We have a film rental house that wants its own fleet of small ducted camera drones, for flying indoors and close to actors. I'd like us to make the frame kit, 3 inch, 300 a year. They fit the motors, props, electronics, cameras and battery themselves. Hire pilots bump these things daily, so a broken duct has to be changed in ten minutes with hex keys.

What it has to take: 76.2 mm props, with the blades about 19 mm above the motor's seat. Motors with M2 screws on a 9 or 12 mm circle and three 1.5 mm leads each. Boards with 30.5 mm (M3) or 20 mm (M2) hole squares, stacked 20 mm high. A pilot's camera 20 mm wide with one M2 screw a side, tilted by hand between 15 and 25 degrees. An SMA video aerial and two 3.2 mm receiver aerial tubes. A four-cell battery of about 100 g. And an action camera, 117 g, 62 mm wide, 44.4 to 44.9 high and 24 to 24.6 deep, looking 10 to 15 degrees up. It goes in and out without tools, and lens, front screen and shutter button stay free.

The case cut-out is 210 mm long, 245 wide and 105 high. The bare frame should weigh no more than 114 g with its ducts. Each motor pulls 5 N. A 20 N knock on a duct, or a landing on one corner, mustn't bend the frame or let the blades touch, and the action camera must stay put at 10 g, so 12 N. Dry use, 0 to 35 °C. Aim for 120 dollars a kit to make, with any tooling spread over three years.

**Design reasoning**

**What decides the frame**

Thrust is mild: 5 N at each motor. The hard cases are the 20 N knock or corner landing, which acts at the end of a long lever, and the action camera thrown at 10 g (0.117 kg × 98 m/s² = 11.5 N, taken as 12 N). The blades must stay clear throughout, so stiffness between motor and duct matters more than strength.

**1. Rotors wider apart across than along**

The motors stand on a 163 mm diagonal at 53.5° from the long axis: 97.0 mm apart fore and aft, 131.0 mm across. A square layout on the same diagonal puts them 115.3 mm apart both ways. The 37 mm deck that carries the boards would then reach 1.0 mm into each duct's 83.2 mm exit. As placed, the duct lips leave 38.5 mm between left and right for a 36 mm wide body. Fore and aft, 4.4 mm remains between lips. The frame measures 189.5 × 223.6 mm.

**2. One bottom plate for motors and ducts**

Separate bolted arms would be cheap to replace, but each joint could shift a motor inside its duct. In a one-piece plate, one set of holes locates the motor and both duct screws. The price is that a bent strut scraps the plate. Inner struts are 8 mm wide, outer struts 5.5 mm. A 4 mm brace joins the front and rear pads on each side and carries each duct's second screw.

**3. Aluminium plates**

Carbon laminate would save an estimated 19 g over the two plates. It costs more per sheet, and hollowing it cuts away its stiff outer plies. The price aim settles on aluminium. The bottom plate is 3 mm, with windows at the front of the deck and hollows from below elsewhere that leave a 0.8 mm skin. The rear skin stays closed as a floor for the radios, but for two slots at the tail that take a cable tie.

The corner landing picks the alloy. Leaving out the brace's help, a hollowed strut 45 mm from the centre sees 20 N × 81 mm / 5.6 mm³ = 289 MPa. 6061-T6 yields at about that; 7075-T6 yields near 500 MPa.

**4. Four separate printed ducts**

A joined ring of ducts would be stiffer, but one crack would scrap all four. Single ducts suit the ten-minute swap. One shape serves rear right and front left, its mirror image the other two.

The throat is 79.8 mm, 1.8 mm clear of the blade tips and level with them. Below, the bore widens to 83.2 mm; above, it flares to a 92.5 mm lip. Moulding would need two large moulds for 600 pieces a year each, so the price aim favours printing. PLA would be stiffer than PETG, but it cracks in a hard hit, most likely between layers, and bares the blades close to actors. PETG is tougher and gives about 1.6 times as much, so a knock estimated to close the tip gap by up to 0.9 mm in PLA closes it by up to 0.9 × 1.6 = 1.4 mm. A gap of 1.2 mm would let the blades touch; 1.8 mm leaves 0.4 mm, at the cost of a little thrust. The wall is 1.3 mm, three beads. Two beads would be lighter but keep only (2/3)³ = 30% of the wall's bending stiffness.

**5. A third duct fixing without a screw**

Two M2 screws hold each duct from below. Their nuts are pressed into the duct's lugs from above, with 2 mm of plastic under each, so they can't come out unless the lug tears. Inserts set from below would hold by their grip alone, and a knock that lifts the duct could pull it off them. Inboard, a boss slides over a 5 mm standoff. A soft sleeve above it is 0.6 mm too long for its space, so the top plate squeezes it onto the boss: 40 MPa × 37 mm² × 0.6/18.2 = about 49 N, with the modulus estimated.

**6. Those sleeves carry the small equipment**

The front sleeves grow blades, 20 mm apart, that hold the pilot's camera by one screw a side, so it tilts by hand. The hard bosses below are flattened to stand 20.8 mm apart, so the camera touches only rubber. The rear sleeves are joined by a bridge with holes for the SMA socket and the two aerial tubes.

**7. The action camera in a stretchy sleeve**

A plate on 15 mm rubber balls would damp well, but it would raise the frame from 91.5 to 106.5 mm, over the case's 105. Instead a TPU cage, tilted 13°, bolts straight to the top plate. The camera slides in from the left until its lens meets the rim. Ribs and a roof pad pinch it by 0.8 to 1.4 mm. Printing would save the mould, but a size error of 0.2 mm, easily made in printed rubber, is a quarter of the smallest pinch, so the cage is moulded.

**8. A thin lid over a 28 mm bay**

The top plate is 1.5 mm 6061-T6, soft enough for two M3 press nuts under the cage's rear ears. The cage's rear screws reach 4.5 mm below the plate, leaving 23.5 mm over the deck for the 20 mm board stack. The battery lies lengthwise and would cover any opening for its lead, so those behind the cage only save weight. The lead leaves at the tail instead, under the bridge, tied to the deck.

**9. Wires and bought parts**

Motor leads run along the inner struts and through a 6 × 2.4 mm notch under each duct. Bought: ten M3 × 8 button-head screws, eight M2 × 8 cap screws, eight M2 nuts and two press nuts. The frame stands on the M2 heads, 2 mm high; the M3 heads are 1.65 mm and stay off the ground.

**Making**

- Bottom plate: routed from 3 mm sheet, face down, so holes and hollows come from one set-up; outline last, edges tumbled, black anodised.
- Top plate: routed from 1.5 mm sheet in one set-up, tumbled and anodised.
- Ducts: printed standing on the exit, so the flare, 31° from upright, needs no support; boss drilled to 5.1 mm.
- Cage, cheeks and tail mount: moulded in TPU.
- Standoffs: 5 mm 6061-T6 bar, sawn, faced, tapped M3 at both ends, anodised.

**Assembly and service**

1. Screw the four standoffs to the bottom plate.
2. Fit motors, boards and wires, and tie the battery's lead to the deck at the tail.
3. Squeeze two nuts into each duct's lugs with pliers, slide it over its standoff and drive its two screws from below.
4. Screw the pilot's camera between the cheeks and push them on together; push on the tail mount.
5. Press the nuts into the top plate, lay it on and drive the rear screws.
6. Set the cage on and drive its four screws from above.
7. Add propellers, action camera and battery. Tuck the lead's plug under the battery's strap, clear of the rear propellers.

To change a duct, take off the battery and the action camera, undo the two front and two rear M3 screws, lift the lid with its cage, pull the soft mount, and undo two M2 screws. The duct lifts off past the propeller. Spare ducts are stocked with their nuts already pressed in, so the swap needs only hex keys.

**Check against the brief**

- Case 210 × 245 × 105 mm: met, 189.5 × 223.6 × 91.5 mm.
- Mass 114 g: missed, about 156 g estimated. Ducts take 64 g, plates 56 g, TPU 21 g, standoffs and fasteners 15 g. Carbon plates alone would not close the gap. Question for the rental house before release: will it take 156 g, and the shorter flights that go with it?
- Propeller, motor, board and aerial fits: met, with 1.8 mm at the blade tips, motor slots that span the 9 and 12 mm circles, hole squares of 20 and 30.5 mm, 23.5 mm for the 20 mm stack, a 6.5 mm hole for the SMA socket and 3 mm holes that grip the 3.2 mm tubes.
- Thrust 5 N: met for strength, 5 N × 36.5 mm / 5.6 mm³ = 33 MPa in the hollowed strut, against a fatigue strength of about 160 for 7075-T6.
- 20 N knock or corner landing: the strut holds the landing, 289 MPa against about 500. The duct's own strength and the blade clearance are to be tested; the gap is estimated to close by up to 1.4 mm of its 1.8.
- Action camera: 13° tilt met, and lens, screen and button are open. Hold at 12 N is to be tested; the grip is estimated at 20 N or more. The largest camera may need 90 N to push in, two thumbs' work.
- Pilot's camera: 20 mm fit met; 15 to 25° tilt to be tested with the chosen camera.
- Battery: strapping, and the lead's hold clear of the rear propellers, are to be tested. The lead's way out under the bridge is 20 mm wide and 16 mm high.
- Duct change in ten minutes: to be tested; six screws, two keys.
- Dry, 0 to 35 °C: to be tested. PETG softens near 75 °C, where PLA would at 60, but a case left in the sun behind a van's window can still warp the ducts. That stays open: ask the rental house whether cases wait in parked vans. If they do, the ducts need a plastic that softens later, such as ASA.
- 120 dollars: not costed; quotes for parts and moulds must be added up before release. Aluminium sheet, printed ducts and standard screws serve it; the four TPU moulds, spread over 900 kits, work against it.

One weak spot stays, and it would bare the blades close to actors: a hit that is hard enough can still split a printed duct between its layers, in PETG too. No kit is released before the ducts have passed the 20 N knock test, and a cracked duct is changed before the next flight.

design.py (build123d, millimetres) builds the pieces and their assembly, and ends with product, the parts list, where each made piece names the folder of its shop programs. Its other words: bodies: what moves as one, the first standing still; joins: how the copies of a body hold; order: each copy with the way it comes from, and how far; show: about six seconds of the product at work; limbs: a latch, tab or flap that bends as part of its piece; carries: the load of its use; yearly: how many are made in a year; spec: the ratings, loads, sizes and flows of such a product; tools: tool points with their payload.

FILE: design.py
"""Ducted FPV quadcopter frame kit, 3 inch. The nose points to -x, the left side to -y.

The kit is the bare airframe: its buyer fits motors, propellers, boards, cameras and battery.
"""
from math import atan2, copysign, cos, degrees, dist, radians, sin, sqrt, tan

from build123d import *


# ---- Layout
MOTOR_DIAGONAL = 163
ARM_ANGLE = 53.5  # from the long axis
MOTOR_R = MOTOR_DIAGONAL / 2
MOTOR_X = MOTOR_R * cos(radians(ARM_ANGLE))
MOTOR_Y = MOTOR_R * sin(radians(ARM_ANGLE))
POST_PITCH_X, POST_PITCH_Y = 92.5, 28.5
POST_X, POST_Y = POST_PITCH_X / 2, POST_PITCH_Y / 2
CAGE_SCREW_X, CAGE_SCREW_Y = -5, 13.5
BAY_H = 28
M2_CLEAR, M3_CLEAR = 2.2, 3.2
LEAD_IN = 0.4  # of bores and standoffs

# ---- Bottom plate
BOTTOM_T = 3
DECK_CORNER_R = 4.25  # the deck's outline is a plain rectangle, under the cage too
INNER_STRUT_W, OUTER_STRUT_W, BRACE_W = 8, 5.5, 4
PAD_D = 16
PAD_HOLE_D = 4  # clears the clip on the motor's shaft
MOTOR_PCD_SMALL, MOTOR_PCD_LARGE = 9, 12  # the M2 patterns of 1404 to 1507 motors
MOTOR_SLOTS, MOTOR_SLOT_ANGLE = 4, 45  # from the strut
STACK_SMALL = 20  # 20 x 20 flight controller pattern, M2
STACK_LARGE = 30.5  # 30.5 x 30.5 flight controller pattern, M3
WEB_FILLET, FORK_R = 3, 3.5
LUG_REACH = 44.5  # from the motor's axis to the duct screws
BRACE_PAD_W = 5.5  # the brace widens between the ducts, where each has its second screw
# Corners of the reliefs in the deck, which at the front are windows
RELIEF, RELIEF_R = ((6, 1), (48, 1), (48, 8), (40, 16), (20, 16)), 2.5
# To save weight the metal plate is hollowed from below, under the rear of the deck and along the struts
SKIN_T = 0.8
CHANNEL_W, CHANNEL_FROM, CHANNEL_TO = 5, 45, 68  # from the frame's middle; the struts' roots stay solid
TIE_X, TIE_Y, TIE_SLOT = 43, 4, 1  # two slots at the tail, for a 2.5 mm cable tie round the battery's lead

# ---- Top plate
TOP_T = 1.5
EAR_R = 3.75
TOP_HALF_W = POST_Y + EAR_R
NOSE_R = 18
TAIL_ANGLE, TAIL_R = 20, 10
ROUND_X, ROUND_D = 19.5, 16.5  # saves weight; the battery covers it
# Corners of the cut-outs, from the middle of the round opening
END_CUTOUT = ((17, 0), (26, -6.5), (26, 6.5))
SIDE_CUTOUT = ((9.5, 13), (15.5, 4), (21.5, 8.5))
CUTOUT_R = 0.6
WINDOW_X, WINDOW_Y, WINDOW_L, WINDOW_W, WINDOW_R = -27.5, 7, 19, 10.5, 2.5  # two, under the hollows of the cage's wedge

# ---- Duct
DUCT_H, DUCT_WALL = 31, 1.3
THROAT_D, THROAT_Z = 79.8, 19  # 1.8 mm round a 76.2 mm propeller
EXIT_D = 83.2
FLARE_R, FLARE_ANGLE = 12, 31
LIP_LAND = 0.6  # the lip ends in an upright edge, three layers high
BEAD_D, BEAD_H = 87.7, 1.6
LUG_D, LUG_H = 6.8, 3.6
GUSSET_H = 7  # a slope from the top of each lug and boss that runs out in the wall
NOTCH_W, NOTCH_H, NOTCH_R = 6, 2.4, 1  # over the inner strut, for the three 1.5 mm motor leads
DUCT_NUT_W, DUCT_NUT_H = 4, 1.6  # ISO 4032 M2, pressed into the lug from above
BOSS_D, BOSS_H = 8.5, 10.4  # the boss round the standoff, held down by the red sleeve above it
BOSS_BORE = 5.1  # drilled, 0.1 over the standoff
BOSS_FLAT = 0.4  # off the boss's inboard side, so that a 20 mm pilot's camera touches only the cheeks

# ---- Standoff
STANDOFF_D = 5
THREAD_D, THREAD_PITCH, THREAD_DEPTH = 3, 0.5, 8  # M3
TAP_DRILL_D, TAP_DRILL_DEPTH, DRILL_POINT = 2.5, 10, 118
MOUTH_CHAMFER = 0.2

# ---- Camera cheeks and tail mount: their rubbery sleeves grip the standoffs, and the top plate presses them onto the ducts' bosses
SLEEVE_SQUEEZE = 0.6  # of the free length
SLEEVE_D, SLEEVE_H = BOSS_D, BAY_H - BOSS_H + SLEEVE_SQUEEZE
MOUNT_H = 17  # blades and bridge stay clear of the top plate
SLEEVE_BORE = 4.8  # stretches 0.2 over the standoff
CAMERA_GAP = POST_PITCH_Y - SLEEVE_D  # for a 20 mm micro FPV camera, one M2 screw a side
CHEEK_T, CHEEK_L, CHEEK_CHAMFER = 3.4, 11, 0.8
CAMERA_SCREW_X, CAMERA_SCREW_Z = 7.2, 4.6  # ahead of the standoff, above the cheek's foot
BRIDGE_T, BRIDGE_H, BRIDGE_FILLET = 3, 6.5, 4
BRIDGE_BOW, BRIDGE_SPAN = 6.5, 26.5  # the bridge's middle behind the standoffs, and the opening under it
SMA_D, SMA_EYE_D, SMA_EYE_T, SMA_Z = 6.5, 11, 4, 11.5  # for the video aerial's SMA bulkhead socket, 1/4-36
AERIAL_D, AERIAL_Y, AERIAL_Z = 3, 7.5, 13.8  # grip the 3.2 mm tubes of the receiver's two aerials

# ---- Camera cage. Depths run forward from the pocket's back, heights up from its floor.
CAGE_TILT = 13
POCKET_X, POCKET_Z = -18.7, 4.6  # the pocket's rear lower edge, above the top plate
POCKET_DEPTH, POCKET_H, POCKET_R = 24.6, 45, 1.2  # for the body of a GoPro HERO5 to 7, from 24 x 44.4 to 24.6 x 44.9
MOUTH_FLARE, MOUTH_L = 0.4, 1  # lead-in on the left
# Two ribs inside the front and a pad under the roof: the camera bends the rubbery walls out, and they grip it
RIB_H, RIB_W, RIB_RAMP, RIB_LOW, RIB_HIGH = 1.4, 2, 8, 10, 37.5
GRIP_L, GRIP_RAMP, GRIP_FROM = 14, 15, 18  # the pad lies ahead of the shutter button's way in
BACK_T, FRONT_T, ROOF_T, FLOOR_T = 2, 1.8, 2, 1.8
CAGE_EDGE_R, BROW_R = 2, 0.8
BASE_T = 2
CHIN_X, CHIN_R, JAW_DEPTH = -37.5, 1, 22  # the throat between the base and the pocket's underside
HEEL_R = 3
FORK_X, FORK_CORNER_R = -11, 2  # the base forks into its two rear ears
HOLLOW_ROOF_T = 2.5  # over the two hollows under the wedge
DRIVER_WAY_D = 6  # flutes in chin and lens rim, down which the front screws go straight in
LENS_Y, LENS_SILL, LENS_R = 1.5, 15, 6  # the lens window is open to the left
LENS_RIM_H, LENS_RIM_W, LENS_RIM_FOOT = 3.6, 2.5, 7.5
SCREEN_Y, SCREEN_W, SCREEN_SILL, SCREEN_H, SCREEN_R = 4.5, 18.5, 18, 19, 2.5
HOOP_T, HOOP_DEPTH = 2, 4
BUTTON_Y, BUTTON_FROM, BUTTON_TO, BUTTON_R = 9.5, 3, 17.5, 2  # notch for the shutter button

# ---- Fasteners
BUTTON_D, BUTTON_H, BUTTON_RIM, BUTTON_FLAT, BUTTON_KEY = 5.7, 1.65, 0.3, 2.6, 2  # ISO 7380 M3
CAP_D, CAP_H, CAP_KEY, CAP_THREAD = 3.8, 2, 1.5, 2  # ISO 4762 M2
SOCKET_DEPTH, TIP_CHAMFER = 1.1, 0.35
FRAME_SCREW_L, DUCT_SCREW_L = 8, 8
NUT_D, NUT_H, NUT_SHANK_D, NUT_SHANK_L = 6.3, 1.5, 4.2, 0.9  # M3 press nut, under the top plate

# ---- Heights
FOOT_H = CAP_H  # the frame stands on the heads of the duct screws
DECK_Z = FOOT_H + BOTTOM_T
SLEEVE_Z = DECK_Z + BOSS_H
TOP_Z = DECK_Z + BAY_H
CAGE_Z = TOP_Z + TOP_T

ARM_ANGLES = (ARM_ANGLE - 180, -ARM_ANGLE, ARM_ANGLE, 180 - ARM_ANGLE)  # front left, rear left, rear right, front right
SIDES = (-1, 1)
POSTS = [(sx * POST_X, sy * POST_Y) for sx in SIDES for sy in SIDES]
CAGE_SCREWS = [(CAGE_SCREW_X, s * CAGE_SCREW_Y) for s in SIDES]
WINDOWS = [(WINDOW_X, s * WINDOW_Y) for s in SIDES]


def polar(radius, angle):
    return radius * cos(radians(angle)), radius * sin(radians(angle))


MOTORS = [polar(MOTOR_R, a) for a in ARM_ANGLES]
OUTER_LUGS = [polar(MOTOR_R + LUG_REACH, a) for a in ARM_ANGLES]
BRACE_LUGS = [(x - copysign(LUG_REACH, x), y) for x, y in MOTORS]
LUGS = OUTER_LUGS + BRACE_LUGS
BOSS_X, BOSS_Y = POST_X - MOTOR_X, POST_Y - MOTOR_Y  # the standoff, from the rear right motor
NUT_OUTLINE = [polar(DUCT_NUT_W / 2 / cos(radians(30)), 30 + 60 * n) for n in range(6)]  # a flat toward the duct's wall at every lug


def corners(sketch, *points):
    """The vertices of a sketch that lie nearest these points of its plane."""
    return [sketch.vertices().sort_by_distance((*p, 0))[0] for p in points]


def make_bottom_plate():
    deck_half_w = POST_Y + DECK_CORNER_R

    def strut_edge(y, side):
        """Where a flank of the rear right inner strut crosses y."""
        return y / tan(radians(ARM_ANGLE)) + side * INNER_STRUT_W / 2 / sin(radians(ARM_ANGLE)), y

    with BuildPart() as plate:
        # One quarter: deck, inner strut, pad, outer strut, and the side brace that closes the bay
        with BuildSketch() as outline:
            Rectangle(POST_X + DECK_CORNER_R, deck_half_w, align=Align.MIN)
            fillet(corners(outline, (POST_X + DECK_CORNER_R, deck_half_w)), DECK_CORNER_R)
            brace_y = MOTOR_Y + BRACE_W / 2
            Polygon((0, 0), strut_edge(0, 1), strut_edge(MOTOR_Y, 1), (MOTOR_X, brace_y), (0, brace_y), align=None)
            with Locations(MOTORS[2]):
                Circle(PAD_D / 2)
            SlotCenterPoint(polar(MOTOR_R + LUG_REACH / 2, ARM_ANGLE), OUTER_LUGS[2], OUTER_STRUT_W)
            on_pad = outline.vertices().filter_by(lambda v: abs(dist((v.X, v.Y), MOTORS[2]) - PAD_D / 2) < 0.01)
            fillet(on_pad + corners(outline, strut_edge(deck_half_w, 1)), WEB_FILLET)
            mirror(about=Plane.YZ)
            mirror(about=Plane.XZ)
        extrude(amount=BOTTOM_T)
        with BuildSketch() as bays:
            (x0, y0), (x1, y1) = strut_edge(deck_half_w, -1), strut_edge(MOTOR_Y - BRACE_W / 2, -1)
            Polygon((x0, y0), (x1, y1), (-x1, y1), (-x0, y0), align=None)
            fillet(bays.vertices(), FORK_R)
            mirror(about=Plane.XZ)
        extrude(amount=BOTTOM_T, mode=Mode.SUBTRACT)
        # Pads on the braces
        with BuildSketch():
            for s in SIDES:
                SlotCenterPoint((0, s * MOTOR_Y), (BRACE_LUGS[2][0], s * MOTOR_Y), BRACE_PAD_W)
        extrude(amount=BOTTOM_T)
        at_pads = plate.edges().filter_by(Axis.Z).filter_by_position(Axis.X, -2 * BRACE_PAD_W, 2 * BRACE_PAD_W)
        fillet(at_pads.filter_by(lambda e: abs(abs(abs(e.center().Y) - MOTOR_Y) - BRACE_W / 2) < 0.01), WEB_FILLET)
        # Windows at the front, hollows under the rear and the struts
        for sx, depth in ((-1, BOTTOM_T), (1, BOTTOM_T - SKIN_T)):
            with BuildSketch() as relief:
                Polygon(*[(sx * x, sx * y) for x, y in RELIEF], align=None)
                fillet(relief.vertices(), RELIEF_R)
                mirror(about=Plane.XZ)
            extrude(amount=depth, mode=Mode.SUBTRACT)
        with BuildSketch():
            for angle in ARM_ANGLES:
                SlotCenterPoint(polar((CHANNEL_FROM + CHANNEL_TO) / 2, angle), polar(CHANNEL_TO, angle), CHANNEL_W)
        extrude(amount=BOTTOM_T - SKIN_T, mode=Mode.SUBTRACT)
        with BuildSketch():
            for motor, angle in zip(MOTORS, ARM_ANGLES):
                with Locations(motor):
                    Circle(PAD_HOLE_D / 2)
                    with PolarLocations((MOTOR_PCD_SMALL + MOTOR_PCD_LARGE) / 4, MOTOR_SLOTS, angle + MOTOR_SLOT_ANGLE):
                        SlotCenterToCenter((MOTOR_PCD_LARGE - MOTOR_PCD_SMALL) / 2, M2_CLEAR)
            with Locations(*LUGS):
                Circle(M2_CLEAR / 2)
            with Locations(*POSTS):
                Circle(M3_CLEAR / 2)
            with GridLocations(STACK_LARGE, STACK_LARGE, 2, 2):
                Circle(M3_CLEAR / 2)
            with Locations(*((TIE_X, s * TIE_Y) for s in SIDES)):
                SlotCenterToCenter(TIE_SLOT, M2_CLEAR)
            with GridLocations(STACK_SMALL, STACK_SMALL, 2, 2):
                Circle(M2_CLEAR / 2)
        extrude(amount=BOTTOM_T, mode=Mode.SUBTRACT)
    return plate.part


def forked_nose(end_x):
    """The plan that top plate and cage share: two ears round the front screws, a hollow between, straight sides back to end_x."""
    ear = Vector(-POST_X, POST_Y)
    centre = Vector(-POST_X - sqrt((NOSE_R + EAR_R) ** 2 - POST_Y**2), 0)
    touch = ear + (centre - ear).normalized() * EAR_R
    with BuildSketch(mode=Mode.PRIVATE) as plan:
        with BuildLine():
            side = Polyline((end_x, 0), (end_x, TOP_HALF_W), (-POST_X, TOP_HALF_W))
            RadiusArc(side @ 1, touch, -EAR_R)
            RadiusArc(touch, (centre.X + NOSE_R, 0), NOSE_R)
            mirror(about=Plane.XZ)
        make_face()
    return plan.sketch


def make_top_plate():
    shoulder = Vector(POST_X, POST_Y) + Vector(*polar(EAR_R, TAIL_ANGLE))
    tip_x = shoulder.X + shoulder.Y * tan(radians(TAIL_ANGLE))
    nose = forked_nose(POST_X)
    with BuildPart() as plate:
        with BuildSketch() as outline:
            add(nose)
            with BuildLine():
                Polyline((POST_X, 0), (POST_X, TOP_HALF_W))
                RadiusArc((POST_X, TOP_HALF_W), shoulder, EAR_R)
                Line(shoulder, (tip_x, 0))
                mirror(about=Plane.XZ)
            make_face()
            fillet(outline.vertices().sort_by(Axis.X)[-1], TAIL_R)
        extrude(amount=TOP_T)
        with BuildSketch(Plane.XY.shift_origin((ROUND_X, 0, 0))) as cutouts:
            Polygon(*END_CUTOUT, align=None)
            Polygon(*SIDE_CUTOUT, align=None)
            fillet(cutouts.vertices(), CUTOUT_R)
            mirror(about=Plane.XZ)
            mirror(about=Plane.YZ)
            Circle(ROUND_D / 2)
        extrude(amount=TOP_T, mode=Mode.SUBTRACT)
        with BuildSketch():
            with Locations(*WINDOWS):
                RectangleRounded(WINDOW_L, WINDOW_W, WINDOW_R)
        extrude(amount=TOP_T, mode=Mode.SUBTRACT)
        with Locations(*POSTS):
            Hole(M3_CLEAR / 2)
        with Locations(*CAGE_SCREWS):
            Hole(NUT_SHANK_D / 2)
    return plate.part


def duct_flank(out, height):
    """One face of the duct's wall in radius and height, out from the bore: exit cone, throat, flare."""
    cone = atan2((EXIT_D - THROAT_D) / 2, THROAT_Z)
    flare = radians(FLARE_ANGLE)
    centre = Vector(THROAT_D / 2 + FLARE_R, THROAT_Z)
    low, throat, high = (centre + Vector(-cos(a), sin(a)) * (FLARE_R - out) for a in (-cone, 0, flare))
    foot, lip = Vector(low.X + low.Y * tan(cone), 0), Vector(high.X + (height - high.Y) * tan(flare), height)
    Line(foot, low)
    ThreePointArc(low, throat, high)
    Line(high, lip)
    return foot, lip


def make_duct_a():
    """Rear right and, turned half round, front left. The origin lies on the motor's axis."""
    post = Vector(BOSS_X, BOSS_Y)
    lugs = [Vector(*polar(LUG_REACH, angle)) for angle in (ARM_ANGLE, 180)]
    with BuildPart() as duct:
        # Bead round the exit, lugs for the screws in outer strut and brace, boss for the standoff
        Cylinder(BEAD_D / 2, BEAD_H, align=(Align.CENTER, Align.CENTER, Align.MIN))
        for place, width, height in (*((lug, LUG_D, LUG_H) for lug in lugs), (post, BOSS_D, BOSS_H)):
            with BuildSketch():
                SlotCenterPoint(place / 2, place, width)
            extrude(amount=height)
            with BuildSketch(Plane((0, 0, height), x_dir=place, z_dir=place.cross(Axis.Z.direction))):
                Polygon((THROAT_D / 2, 0), (LUG_REACH, 0), (THROAT_D / 2, GUSSET_H), align=None)
            extrude(amount=width / 2, both=True)
        # Barrel, then the air passage through it all
        for out, height, mode in ((DUCT_WALL, DUCT_H - LIP_LAND, Mode.ADD), (0, DUCT_H, Mode.SUBTRACT)):
            with BuildSketch(Plane.XZ):
                with BuildLine():
                    foot, lip = duct_flank(out, height)
                    Polyline(lip, (lip.X, height + LIP_LAND), (0, height + LIP_LAND), (0, 0), foot)
                make_face()
            revolve(axis=Axis.Z, mode=mode)
        # The lugs keep their full wall round the nuts, on the bore's side too
        with Locations(*lugs):
            Cylinder(LUG_D / 2, LUG_H, align=(Align.CENTER, Align.CENTER, Align.MIN))
        with Locations(*(Plane(lug, z_dir=(0, 0, -1)) for lug in lugs)):
            Hole(M2_CLEAR / 2, LUG_H + GUSSET_H)
        # Pockets for the nuts, open upward through the gussets
        with BuildSketch(Plane.XY.offset(LUG_H - DUCT_NUT_H)):
            with Locations(*lugs):
                Polygon(*NUT_OUTLINE, align=None)
        extrude(amount=DUCT_NUT_H + GUSSET_H, mode=Mode.SUBTRACT)
        with Locations(Location(Plane(post, z_dir=(0, 0, -1)))):
            CounterSinkHole(BOSS_BORE / 2, BOSS_BORE / 2 + LEAD_IN, BOSS_H, 90)
        # Room for the pilot's camera beside the boss
        with BuildSketch():
            with Locations((BOSS_X, BOSS_Y - BOSS_D / 2 + BOSS_FLAT)):
                Rectangle(BOSS_D, BOSS_D, align=(Align.CENTER, Align.MAX))
        extrude(amount=BOSS_H, mode=Mode.SUBTRACT)
        # Way for the motor's leads
        with BuildSketch(Plane.YZ.rotated((0, 0, ARM_ANGLE))):
            RectangleRounded(NOTCH_W, 2 * NOTCH_H, NOTCH_R)
        extrude(amount=-BEAD_D, mode=Mode.SUBTRACT)
    return duct.part


def make_duct_b():
    """Rear left and, turned half round, front right."""
    other_hand = make_duct_a()
    with BuildPart() as duct:
        mirror(other_hand, about=Plane.XZ)
    return duct.part


def make_standoff():
    point = TAP_DRILL_D / 2 / tan(radians(DRILL_POINT / 2))
    with BuildPart() as standoff:
        with BuildSketch(Plane.XZ):
            Polygon(
                (THREAD_D / 2 + MOUTH_CHAMFER, 0), (STANDOFF_D / 2 - LEAD_IN / 2, 0), (STANDOFF_D / 2, LEAD_IN),
                (STANDOFF_D / 2, BAY_H / 2), (0, BAY_H / 2), (0, TAP_DRILL_DEPTH + point), (TAP_DRILL_D / 2, TAP_DRILL_DEPTH),
                (TAP_DRILL_D / 2, THREAD_DEPTH), (THREAD_D / 2, THREAD_DEPTH), (THREAD_D / 2, MOUTH_CHAMFER), align=None)
        revolve(axis=Axis.Z)
        mirror(about=Plane.XY.offset(BAY_H / 2))
    return standoff.part


def make_right_cheek():
    """The origin lies on the standoff's axis, at the cheek's foot."""
    inner_y = CAMERA_GAP / 2 - POST_Y
    with BuildPart() as cheek:
        with BuildSketch(Plane.XZ.offset(-inner_y)) as blade:
            Rectangle(CHEEK_L, MOUNT_H, align=(Align.MAX, Align.MIN))
            chamfer(blade.vertices().group_by(Axis.X)[0], CHEEK_CHAMFER)
            with Locations((-CAMERA_SCREW_X, CAMERA_SCREW_Z)):
                Circle(M2_CLEAR / 2, mode=Mode.SUBTRACT)
        extrude(amount=-CHEEK_T)
        Cylinder(SLEEVE_D / 2, SLEEVE_H, align=(Align.CENTER, Align.CENTER, Align.MIN))
        with Locations(Location(Plane((0, 0, 0), z_dir=(0, 0, -1)))):
            CounterSinkHole(SLEEVE_BORE / 2, SLEEVE_BORE / 2 + LEAD_IN, SLEEVE_H, 90)
    return cheek.part


def make_left_cheek():
    other_hand = make_right_cheek()
    with BuildPart() as cheek:
        mirror(other_hand, about=Plane.XZ)
    return cheek.part


def make_tail_mount():
    """Two sleeves, and a bowed bridge under the top plate that carries the aerials. The origin lies between the sleeves' feet."""
    with BuildPart() as mount:
        with BuildSketch():
            with BuildLine():
                bow = ThreePointArc((0, -POST_Y), (BRIDGE_BOW, 0), (0, POST_Y))
            SlotArc(bow, BRIDGE_T)
        extrude(amount=MOUNT_H)
        with BuildSketch(Plane.YZ):
            RectangleRounded(BRIDGE_SPAN, 2 * (MOUNT_H - BRIDGE_H), BRIDGE_FILLET)
        extrude(amount=BRIDGE_BOW + BRIDGE_T, mode=Mode.SUBTRACT)
        # Flat eye for the SMA socket
        with BuildSketch(Plane.YZ.offset(BRIDGE_BOW + BRIDGE_T / 2)):
            with Locations((0, SMA_Z)):
                Circle(SMA_EYE_D / 2)
                Rectangle(SMA_EYE_D, MOUNT_H - SMA_Z, align=(Align.CENTER, Align.MIN))
        extrude(amount=-SMA_EYE_T)
        with BuildSketch(Plane.YZ):
            with Locations((0, SMA_Z)):
                Circle(SMA_D / 2)
            with Locations(*((s * AERIAL_Y, AERIAL_Z) for s in SIDES)):
                Circle(AERIAL_D / 2)
        extrude(amount=BRIDGE_BOW + BRIDGE_T, mode=Mode.SUBTRACT)
        with GridLocations(0, POST_PITCH_Y, 1, 2):
            Cylinder(SLEEVE_D / 2, SLEEVE_H, align=(Align.CENTER, Align.CENTER, Align.MIN))
            with Locations(Location(Plane((0, 0, 0), z_dir=(0, 0, -1)))):
                CounterSinkHole(SLEEVE_BORE / 2, SLEEVE_BORE / 2 + LEAD_IN, SLEEVE_H, 90)
    return mount.part


def pocket_point(depth, height):
    """x and z in the cage of a point given from the pocket's back and floor."""
    tilt = radians(CAGE_TILT)
    return POCKET_X - depth * cos(tilt) + height * sin(tilt), POCKET_Z + depth * sin(tilt) + height * cos(tilt)


def pocket_plane(depth):
    """A plane parallel to the pocket's back, facing forward: its x runs to the left (-y), its y up from the floor."""
    x, z = pocket_point(depth, 0)
    return Plane((x, 0, z), x_dir=(0, -1, 0), z_dir=(-cos(radians(CAGE_TILT)), 0, sin(radians(CAGE_TILT))))


def floor_plane(height):
    """A plane parallel to the pocket's floor, facing up: its x runs backward from the pocket's back."""
    x, z = pocket_point(0, height)
    tilt = radians(CAGE_TILT)
    return Plane((x, 0, z), x_dir=(cos(tilt), 0, -sin(tilt)), z_dir=(sin(tilt), 0, cos(tilt)))


def make_camera_cage():
    """A stretchy sleeve that the action camera enters from the left, until its lens meets the rim. The origin lies on the top plate, over the frame's middle."""
    tilt = radians(CAGE_TILT)
    face, roof = POCKET_DEPTH + FRONT_T, POCKET_H + ROOF_T
    width = 2 * TOP_HALF_W
    heel_height = (BASE_T - POCKET_Z + BACK_T * sin(tilt)) / cos(tilt)
    heel, chin = pocket_point(-BACK_T, heel_height), (CHIN_X, BASE_T)
    jaw = pocket_point(JAW_DEPTH, -FLOOR_T)
    shell = [pocket_point(-BACK_T, roof), pocket_point(face, roof), pocket_point(face, -FLOOR_T)]
    nose = forked_nose(CAGE_SCREW_X + EAR_R)

    def lens_outline(margin):
        """The lens window grown by margin; it runs out past the left side."""
        with Locations((-LENS_Y - margin, LENS_SILL - margin)):
            RectangleRounded(width + 2 * margin, POCKET_H - LENS_SILL + 2 * margin, LENS_R + margin, align=(Align.MIN, Align.MIN))

    with BuildPart() as cage:
        # Base with its four ears
        with BuildSketch() as base:
            add(nose)
            with Locations((FORK_X, 0)):
                RectangleRounded(width, 2 * (CAGE_SCREW_Y - EAR_R), FORK_CORNER_R, align=(Align.MIN, Align.CENTER), mode=Mode.SUBTRACT)
            fillet(base.vertices().group_by(Axis.X)[-1], EAR_R)
        extrude(amount=BASE_T)
        # Wedge and sleeve, one side view across the width
        with BuildSketch(Plane.XZ) as side:
            toe, tail = (jaw[0], BASE_T), (FORK_X, BASE_T)
            Polygon((toe[0], 0), (tail[0], 0), tail, heel, *shell, jaw, chin, toe, align=None)
            fillet(corners(side, *shell), CAGE_EDGE_R)
            fillet(corners(side, heel), HEEL_R)
            fillet(corners(side, chin), CHIN_R)
        extrude(amount=TOP_HALF_W, both=True)
        # Rim round the lens, on a sloping foot
        with BuildPart(mode=Mode.PRIVATE) as rim:
            with BuildSketch(pocket_plane(face)) as foot:
                lens_outline(LENS_RIM_FOOT)
            extrude(amount=LENS_RIM_H, taper=degrees(atan2(LENS_RIM_FOOT - LENS_RIM_W, LENS_RIM_H)))
            extrude(foot.sketch, amount=-CAGE_EDGE_R)
            with BuildSketch(Plane.XZ):
                with Locations(Location(pocket_point(face, roof / 2), -CAGE_TILT)):
                    RectangleRounded(2 * LENS_RIM_H, roof, BROW_R)
            extrude(amount=TOP_HALF_W, both=True, mode=Mode.INTERSECT)
        add(rim.part)
        # Hoop round the front screen
        screen = (-SCREEN_Y - SCREEN_W / 2, SCREEN_SILL + SCREEN_H / 2)
        with BuildSketch(pocket_plane(POCKET_DEPTH)):
            with Locations(screen):
                RectangleRounded(SCREEN_W + 2 * HOOP_T, SCREEN_H + 2 * HOOP_T, SCREEN_R + HOOP_T)
        extrude(amount=HOOP_DEPTH)
        # Pocket, and the lead-in at its mouth
        middle = Location(pocket_point(POCKET_DEPTH / 2, POCKET_H / 2), -CAGE_TILT)
        with BuildSketch(Plane.XZ):
            with Locations(middle):
                RectangleRounded(POCKET_DEPTH, POCKET_H, POCKET_R)
        extrude(amount=width, both=True, mode=Mode.SUBTRACT)
        with BuildSketch(Plane.XZ.offset(TOP_HALF_W)):
            with Locations(middle):
                RectangleRounded(POCKET_DEPTH + 2 * MOUTH_FLARE, POCKET_H + 2 * MOUTH_FLARE, POCKET_R + MOUTH_FLARE)
        extrude(amount=-MOUTH_L, taper=degrees(atan2(MOUTH_FLARE, MOUTH_L)), mode=Mode.SUBTRACT)
        # Windows for lens and screen
        with BuildSketch(pocket_plane(POCKET_DEPTH - POCKET_R)):
            lens_outline(0)
            with Locations(screen):
                RectangleRounded(SCREEN_W, SCREEN_H, SCREEN_R)
        extrude(amount=POCKET_R + FRONT_T + LENS_RIM_H, mode=Mode.SUBTRACT)
        # Ribs, ramped toward the mouth, and the pad, ramped both ways
        for height, start in ((RIB_LOW, MOUTH_L - TOP_HALF_W), (RIB_HIGH, LENS_Y)):
            with BuildSketch(floor_plane(height)):
                with Locations((-POCKET_DEPTH, 0)):
                    Polygon((0, start), (RIB_H, start + RIB_RAMP), (RIB_H, TOP_HALF_W), (0, TOP_HALF_W), align=None)
            extrude(amount=RIB_W)
        with BuildSketch(pocket_plane(GRIP_FROM)):
            with Locations((-LENS_Y, POCKET_H)):
                Trapezoid(GRIP_L, RIB_H, GRIP_RAMP, rotation=180, align=(Align.CENTER, Align.MIN))
        extrude(amount=RIB_W)
        # Notch for the shutter button
        with BuildSketch(floor_plane(roof)):
            with Locations((-BUTTON_FROM, BUTTON_Y)):
                RectangleRounded(BUTTON_TO - BUTTON_FROM, width, BUTTON_R, align=(Align.MAX, Align.MIN))
        extrude(amount=-ROOF_T, mode=Mode.SUBTRACT)
        # Hollows under the wedge
        with BuildPart(mode=Mode.PRIVATE) as hollows:
            with BuildSketch():
                with Locations(*WINDOWS):
                    RectangleRounded(WINDOW_L, WINDOW_W, WINDOW_R)
            extrude(amount=POCKET_H)
            split(bisect_by=floor_plane(-HOLLOW_ROOF_T), keep=Keep.BOTTOM)
        add(hollows.part, mode=Mode.SUBTRACT)
        # Screw holes, and the driver's way down to the front pair
        with BuildSketch():
            with Locations(*POSTS[:2], *CAGE_SCREWS):
                Circle(M3_CLEAR / 2)
        extrude(amount=BASE_T, mode=Mode.SUBTRACT)
        with BuildSketch(Plane.XY.offset(BASE_T)):
            with Locations(*POSTS[:2]):
                Circle(DRIVER_WAY_D / 2)
        extrude(amount=POCKET_H, mode=Mode.SUBTRACT)
    return cage.part


# ---- Bought parts
def make_frame_screw():
    rim, crown = (BUTTON_D / 2, BUTTON_RIM), (BUTTON_FLAT / 2, BUTTON_H)
    shank, length = THREAD_D / 2, FRAME_SCREW_L
    with BuildPart() as screw:
        with BuildSketch(Plane.XZ):
            with BuildLine():
                Polyline(crown, (0, BUTTON_H), (0, -length), (shank - TIP_CHAMFER, -length), (shank, TIP_CHAMFER - length), (shank, 0), (BUTTON_D / 2, 0), rim)
                RadiusArc(rim, crown, -THREAD_D)
            make_face()
        revolve(axis=Axis.Z)
        with BuildSketch(Plane.XY.offset(BUTTON_H)):
            RegularPolygon(BUTTON_KEY / 2, 6, major_radius=False)
        extrude(amount=-SOCKET_DEPTH, mode=Mode.SUBTRACT)
    return screw.part


def make_duct_screw():
    with BuildPart() as screw:
        Cylinder(CAP_D / 2, CAP_H, align=(Align.CENTER, Align.CENTER, Align.MIN))
        chamfer(screw.edges().sort_by(Axis.Z)[-1], CAP_H / 10)
        Cylinder(CAP_THREAD / 2, DUCT_SCREW_L, align=(Align.CENTER, Align.CENTER, Align.MAX))
        with BuildSketch(Plane.XY.offset(CAP_H)):
            RegularPolygon(CAP_KEY / 2, 6, major_radius=False)
        extrude(amount=-SOCKET_DEPTH, mode=Mode.SUBTRACT)
    return screw.part


def make_cage_nut():
    with BuildPart() as nut:
        Cylinder(NUT_D / 2, NUT_H, align=(Align.CENTER, Align.CENTER, Align.MIN))
        Cylinder(NUT_SHANK_D / 2, NUT_SHANK_L, align=(Align.CENTER, Align.CENTER, Align.MAX))
        Hole(THREAD_D / 2)
    return nut.part


def make_duct_nut():
    with BuildPart() as nut:
        with BuildSketch():
            Polygon(*NUT_OUTLINE, align=None)
            Circle(CAP_THREAD / 2, mode=Mode.SUBTRACT)
        extrude(amount=DUCT_NUT_H)
    return nut.part


if __name__ == "__main__":
    duct_a, duct_b, standoff = make_duct_a(), make_duct_b(), make_standoff()
    frame_screw, duct_screw = make_frame_screw(), make_duct_screw()
    cage_nut, duct_nut = make_cage_nut(), make_duct_nut()
    head_down = Rot(180, 0, 0)
    assembly = Compound(children=[
        Pos(0, 0, FOOT_H) * make_bottom_plate(),  # Bottom plate-1
        *[Pos(x, y, DECK_Z) * standoff for x, y in POSTS],  # Standoff
        Pos(*MOTORS[0], DECK_Z) * Rot(0, 0, 180) * duct_a,  # Duct A-1
        Pos(*MOTORS[1], DECK_Z) * duct_b,  # Duct B-1
        Pos(*MOTORS[2], DECK_Z) * duct_a,  # Duct A-2
        Pos(*MOTORS[3], DECK_Z) * Rot(0, 0, 180) * duct_b,  # Duct B-2
        *[Pos(x, y, DECK_Z + LUG_H - DUCT_NUT_H) * duct_nut for x, y in LUGS],  # Duct nut
        *[Pos(x, y, FOOT_H) * head_down * duct_screw for x, y in LUGS],  # Duct screw
        Pos(*POSTS[0], SLEEVE_Z) * make_left_cheek(),  # Left cheek-1
        Pos(*POSTS[1], SLEEVE_Z) * make_right_cheek(),  # Right cheek-1
        Pos(POST_X, 0, SLEEVE_Z) * make_tail_mount(),  # Tail mount-1
        Pos(0, 0, TOP_Z) * make_top_plate(),  # Top plate-1
        Pos(0, 0, CAGE_Z) * make_camera_cage(),  # Camera cage-1
        *[Pos(x, y, FOOT_H) * head_down * frame_screw for x, y in POSTS],  # Frame screw
        *[Pos(x, y, CAGE_Z + BASE_T) * frame_screw for x, y in POSTS[:2]],  # Frame screw
        *[Pos(x, y, CAGE_Z) * frame_screw for x, y in POSTS[2:]],  # Frame screw
        *[Pos(x, y, CAGE_Z + BASE_T) * frame_screw for x, y in CAGE_SCREWS],  # Frame screw
        *[Pos(x, y, TOP_Z) * head_down * cage_nut for x, y in CAGE_SCREWS],  # Cage nut
    ])


def copies(name, *numbers):
    return [f"{name}-{n}" for n in numbers]


UP, DOWN = [0, 0, 1], [0, 0, -1]
DUCTS = ["Duct A-1", "Duct B-1", "Duct A-2", "Duct B-2"]
CAMERA_X, CAMERA_Z = pocket_point(POCKET_DEPTH / 2, POCKET_H / 2)
CHEEK_SPREAD = 15  # a blade, sprung aside by a finger

product = {
    "name": "Ducted FPV quadcopter frame kit, 3 inch",
    "yearly": 300,
    "pieces": {
        "Bottom plate": {"folder": "bottom_plate", "material": "aluminium 7075-T6", "finish": "black anodised"},
        "Top plate": {"folder": "top_plate", "material": "aluminium 6061-T6", "finish": "black anodised"},
        "Duct A": {"folder": "duct_a", "material": "PETG", "finish": "#24252e plastic"},
        "Duct B": {"folder": "duct_b", "material": "PETG", "finish": "#24252e plastic"},
        "Camera cage": {"folder": "camera_cage", "material": "TPU", "finish": "#ee4a32 plastic"},
        "Left cheek": {"folder": "left_cheek", "material": "TPU", "finish": "#ee4a32 plastic"},
        "Right cheek": {"folder": "right_cheek", "material": "TPU", "finish": "#ee4a32 plastic"},
        "Tail mount": {"folder": "tail_mount", "material": "TPU", "finish": "#ee4a32 plastic"},
        "Standoff": {"folder": "standoff", "material": "aluminium 6061-T6", "finish": "black anodised"},
        "Cage nut": {"bought": "CLINCH M3", "finish": "blackened steel"},
        "Frame screw": {"bought": "ISO7380 M3x8", "finish": "blackened steel"},
        "Duct screw": {"bought": "ISO4762 M2x8", "finish": "blackened steel"},
        "Duct nut": {"bought": "ISO4032 M2", "finish": "blackened steel"},
    },
    "bodies": {"frame": ["Bottom plate-1"]},
    "joins": [
        *[[f"Duct nut-{n}", duct, "press"] for n, duct in enumerate(DUCTS * 2, 1)],
        *[[nut, "Top plate-1", "press"] for nut in copies("Cage nut", 1, 2)],
        *[[sleeve, f"Standoff-{n}", "press"] for n, sleeve in enumerate(("Left cheek-1", "Right cheek-1", "Tail mount-1", "Tail mount-1"), 1)],
    ],
    # The kit has no joints, drives, boards or cables. The cheeks are fixed; their blades spring apart to take the pilot's camera.
    "limbs": [
        {"name": f"{side} cheek", "of": f"{side.title()} cheek-1", "box": [[-CHEEK_L, -SLEEVE_D, 0], [-SLEEVE_D / 2, SLEEVE_D, MOUNT_H]],
         "at": [-POST_X - SLEEVE_D / 2, s * (CAMERA_GAP + CHEEK_T) / 2, SLEEVE_Z], "axis": [0, 0, -s], "range": [0, CHEEK_SPREAD]}
        for side, s in zip(("left", "right"), SIDES)],
    "order": [
        {"put": ["Bottom plate-1"]},
        {"put": copies("Standoff", 1, 2, 3, 4), "from": UP, "travel": 10},
        {"put": copies("Frame screw", 1, 2, 3, 4), "from": DOWN, "travel": 12},
        *[step for n, duct in enumerate(DUCTS, 1) for step in (
            {"group": f"duct {n}", "steps": [{"put": [duct]}, {"put": copies("Duct nut", n, n + len(DUCTS)), "from": UP, "travel": 12}]},
            {"put": [f"@duct {n}"], "from": UP, "travel": 35})],
        {"put": copies("Duct screw", *range(1, len(LUGS) + 1)), "from": DOWN, "travel": 10},
        # The buyer screws the pilot's camera between the cheeks on the bench, pushes the three on together, and tilts it by hand
        {"put": ["Left cheek-1", "Right cheek-1", "Tail mount-1"], "from": UP, "travel": 25},
        {"group": "lid", "steps": [{"put": ["Top plate-1"]}, {"put": copies("Cage nut", 1, 2), "from": DOWN, "travel": 6}]},
        {"put": ["@lid"], "from": UP, "travel": 20},
        {"put": copies("Frame screw", 7, 8), "from": UP, "travel": 10},
        {"put": ["Camera cage-1"], "from": UP, "travel": 10},
        {"put": copies("Frame screw", 5, 6), "from": UP, "travel": 70},
        {"put": copies("Frame screw", 9, 10), "from": UP, "travel": 10},
    ],
    "show": [
        {"move": {"left cheek": CHEEK_SPREAD, "right cheek": CHEEK_SPREAD}, "seconds": 3},
        {"move": {"left cheek": 0, "right cheek": 0}, "seconds": 3},
    ],
    # The action camera, which the buyer fits
    "tools": [{"on": "Camera cage-1", "at": [CAMERA_X, 0, CAGE_Z + CAMERA_Z], "payload_kg": 0.117}],
    # The action camera and a four-cell 850 mAh pack, at 3 g
    "carries": [{"on": ["Camera cage-1"], "newtons": 3.5}, {"on": ["Top plate-1"], "newtons": 3}],
    "spec": {
        "grams": 113.8,
        "mates": [["Bottom plate-1", f"holes {STACK_LARGE}"], ["Bottom plate-1", f"holes {STACK_SMALL}"]],
        # One motor at full thrust, a bump on a duct's front and on its outboard lip, and the camera thrown forward and sideways at 10 g
        "loads": [{"on": "Bottom plate-1", "newtons": 5, "way": UP, "at": [*MOTORS[0], DECK_Z]},
                  {"on": DUCTS[0], "newtons": 20, "way": [1, 0, 0], "at": [MOTORS[0][0] - THROAT_D / 2 - DUCT_WALL, MOTORS[0][1], DECK_Z + THROAT_Z]},
                  {"on": DUCTS[0], "newtons": 20, "way": [0, 1, 0], "at": [MOTORS[0][0], MOTORS[0][1] - BEAD_D / 2, DECK_Z + DUCT_H]},
                  *[{"on": "Camera cage-1", "newtons": 12, "way": way, "at": [CAMERA_X, 0, CAGE_Z + CAMERA_Z]} for way in ([-1, 0, 0], [0, -1, 0])]],
    },
}
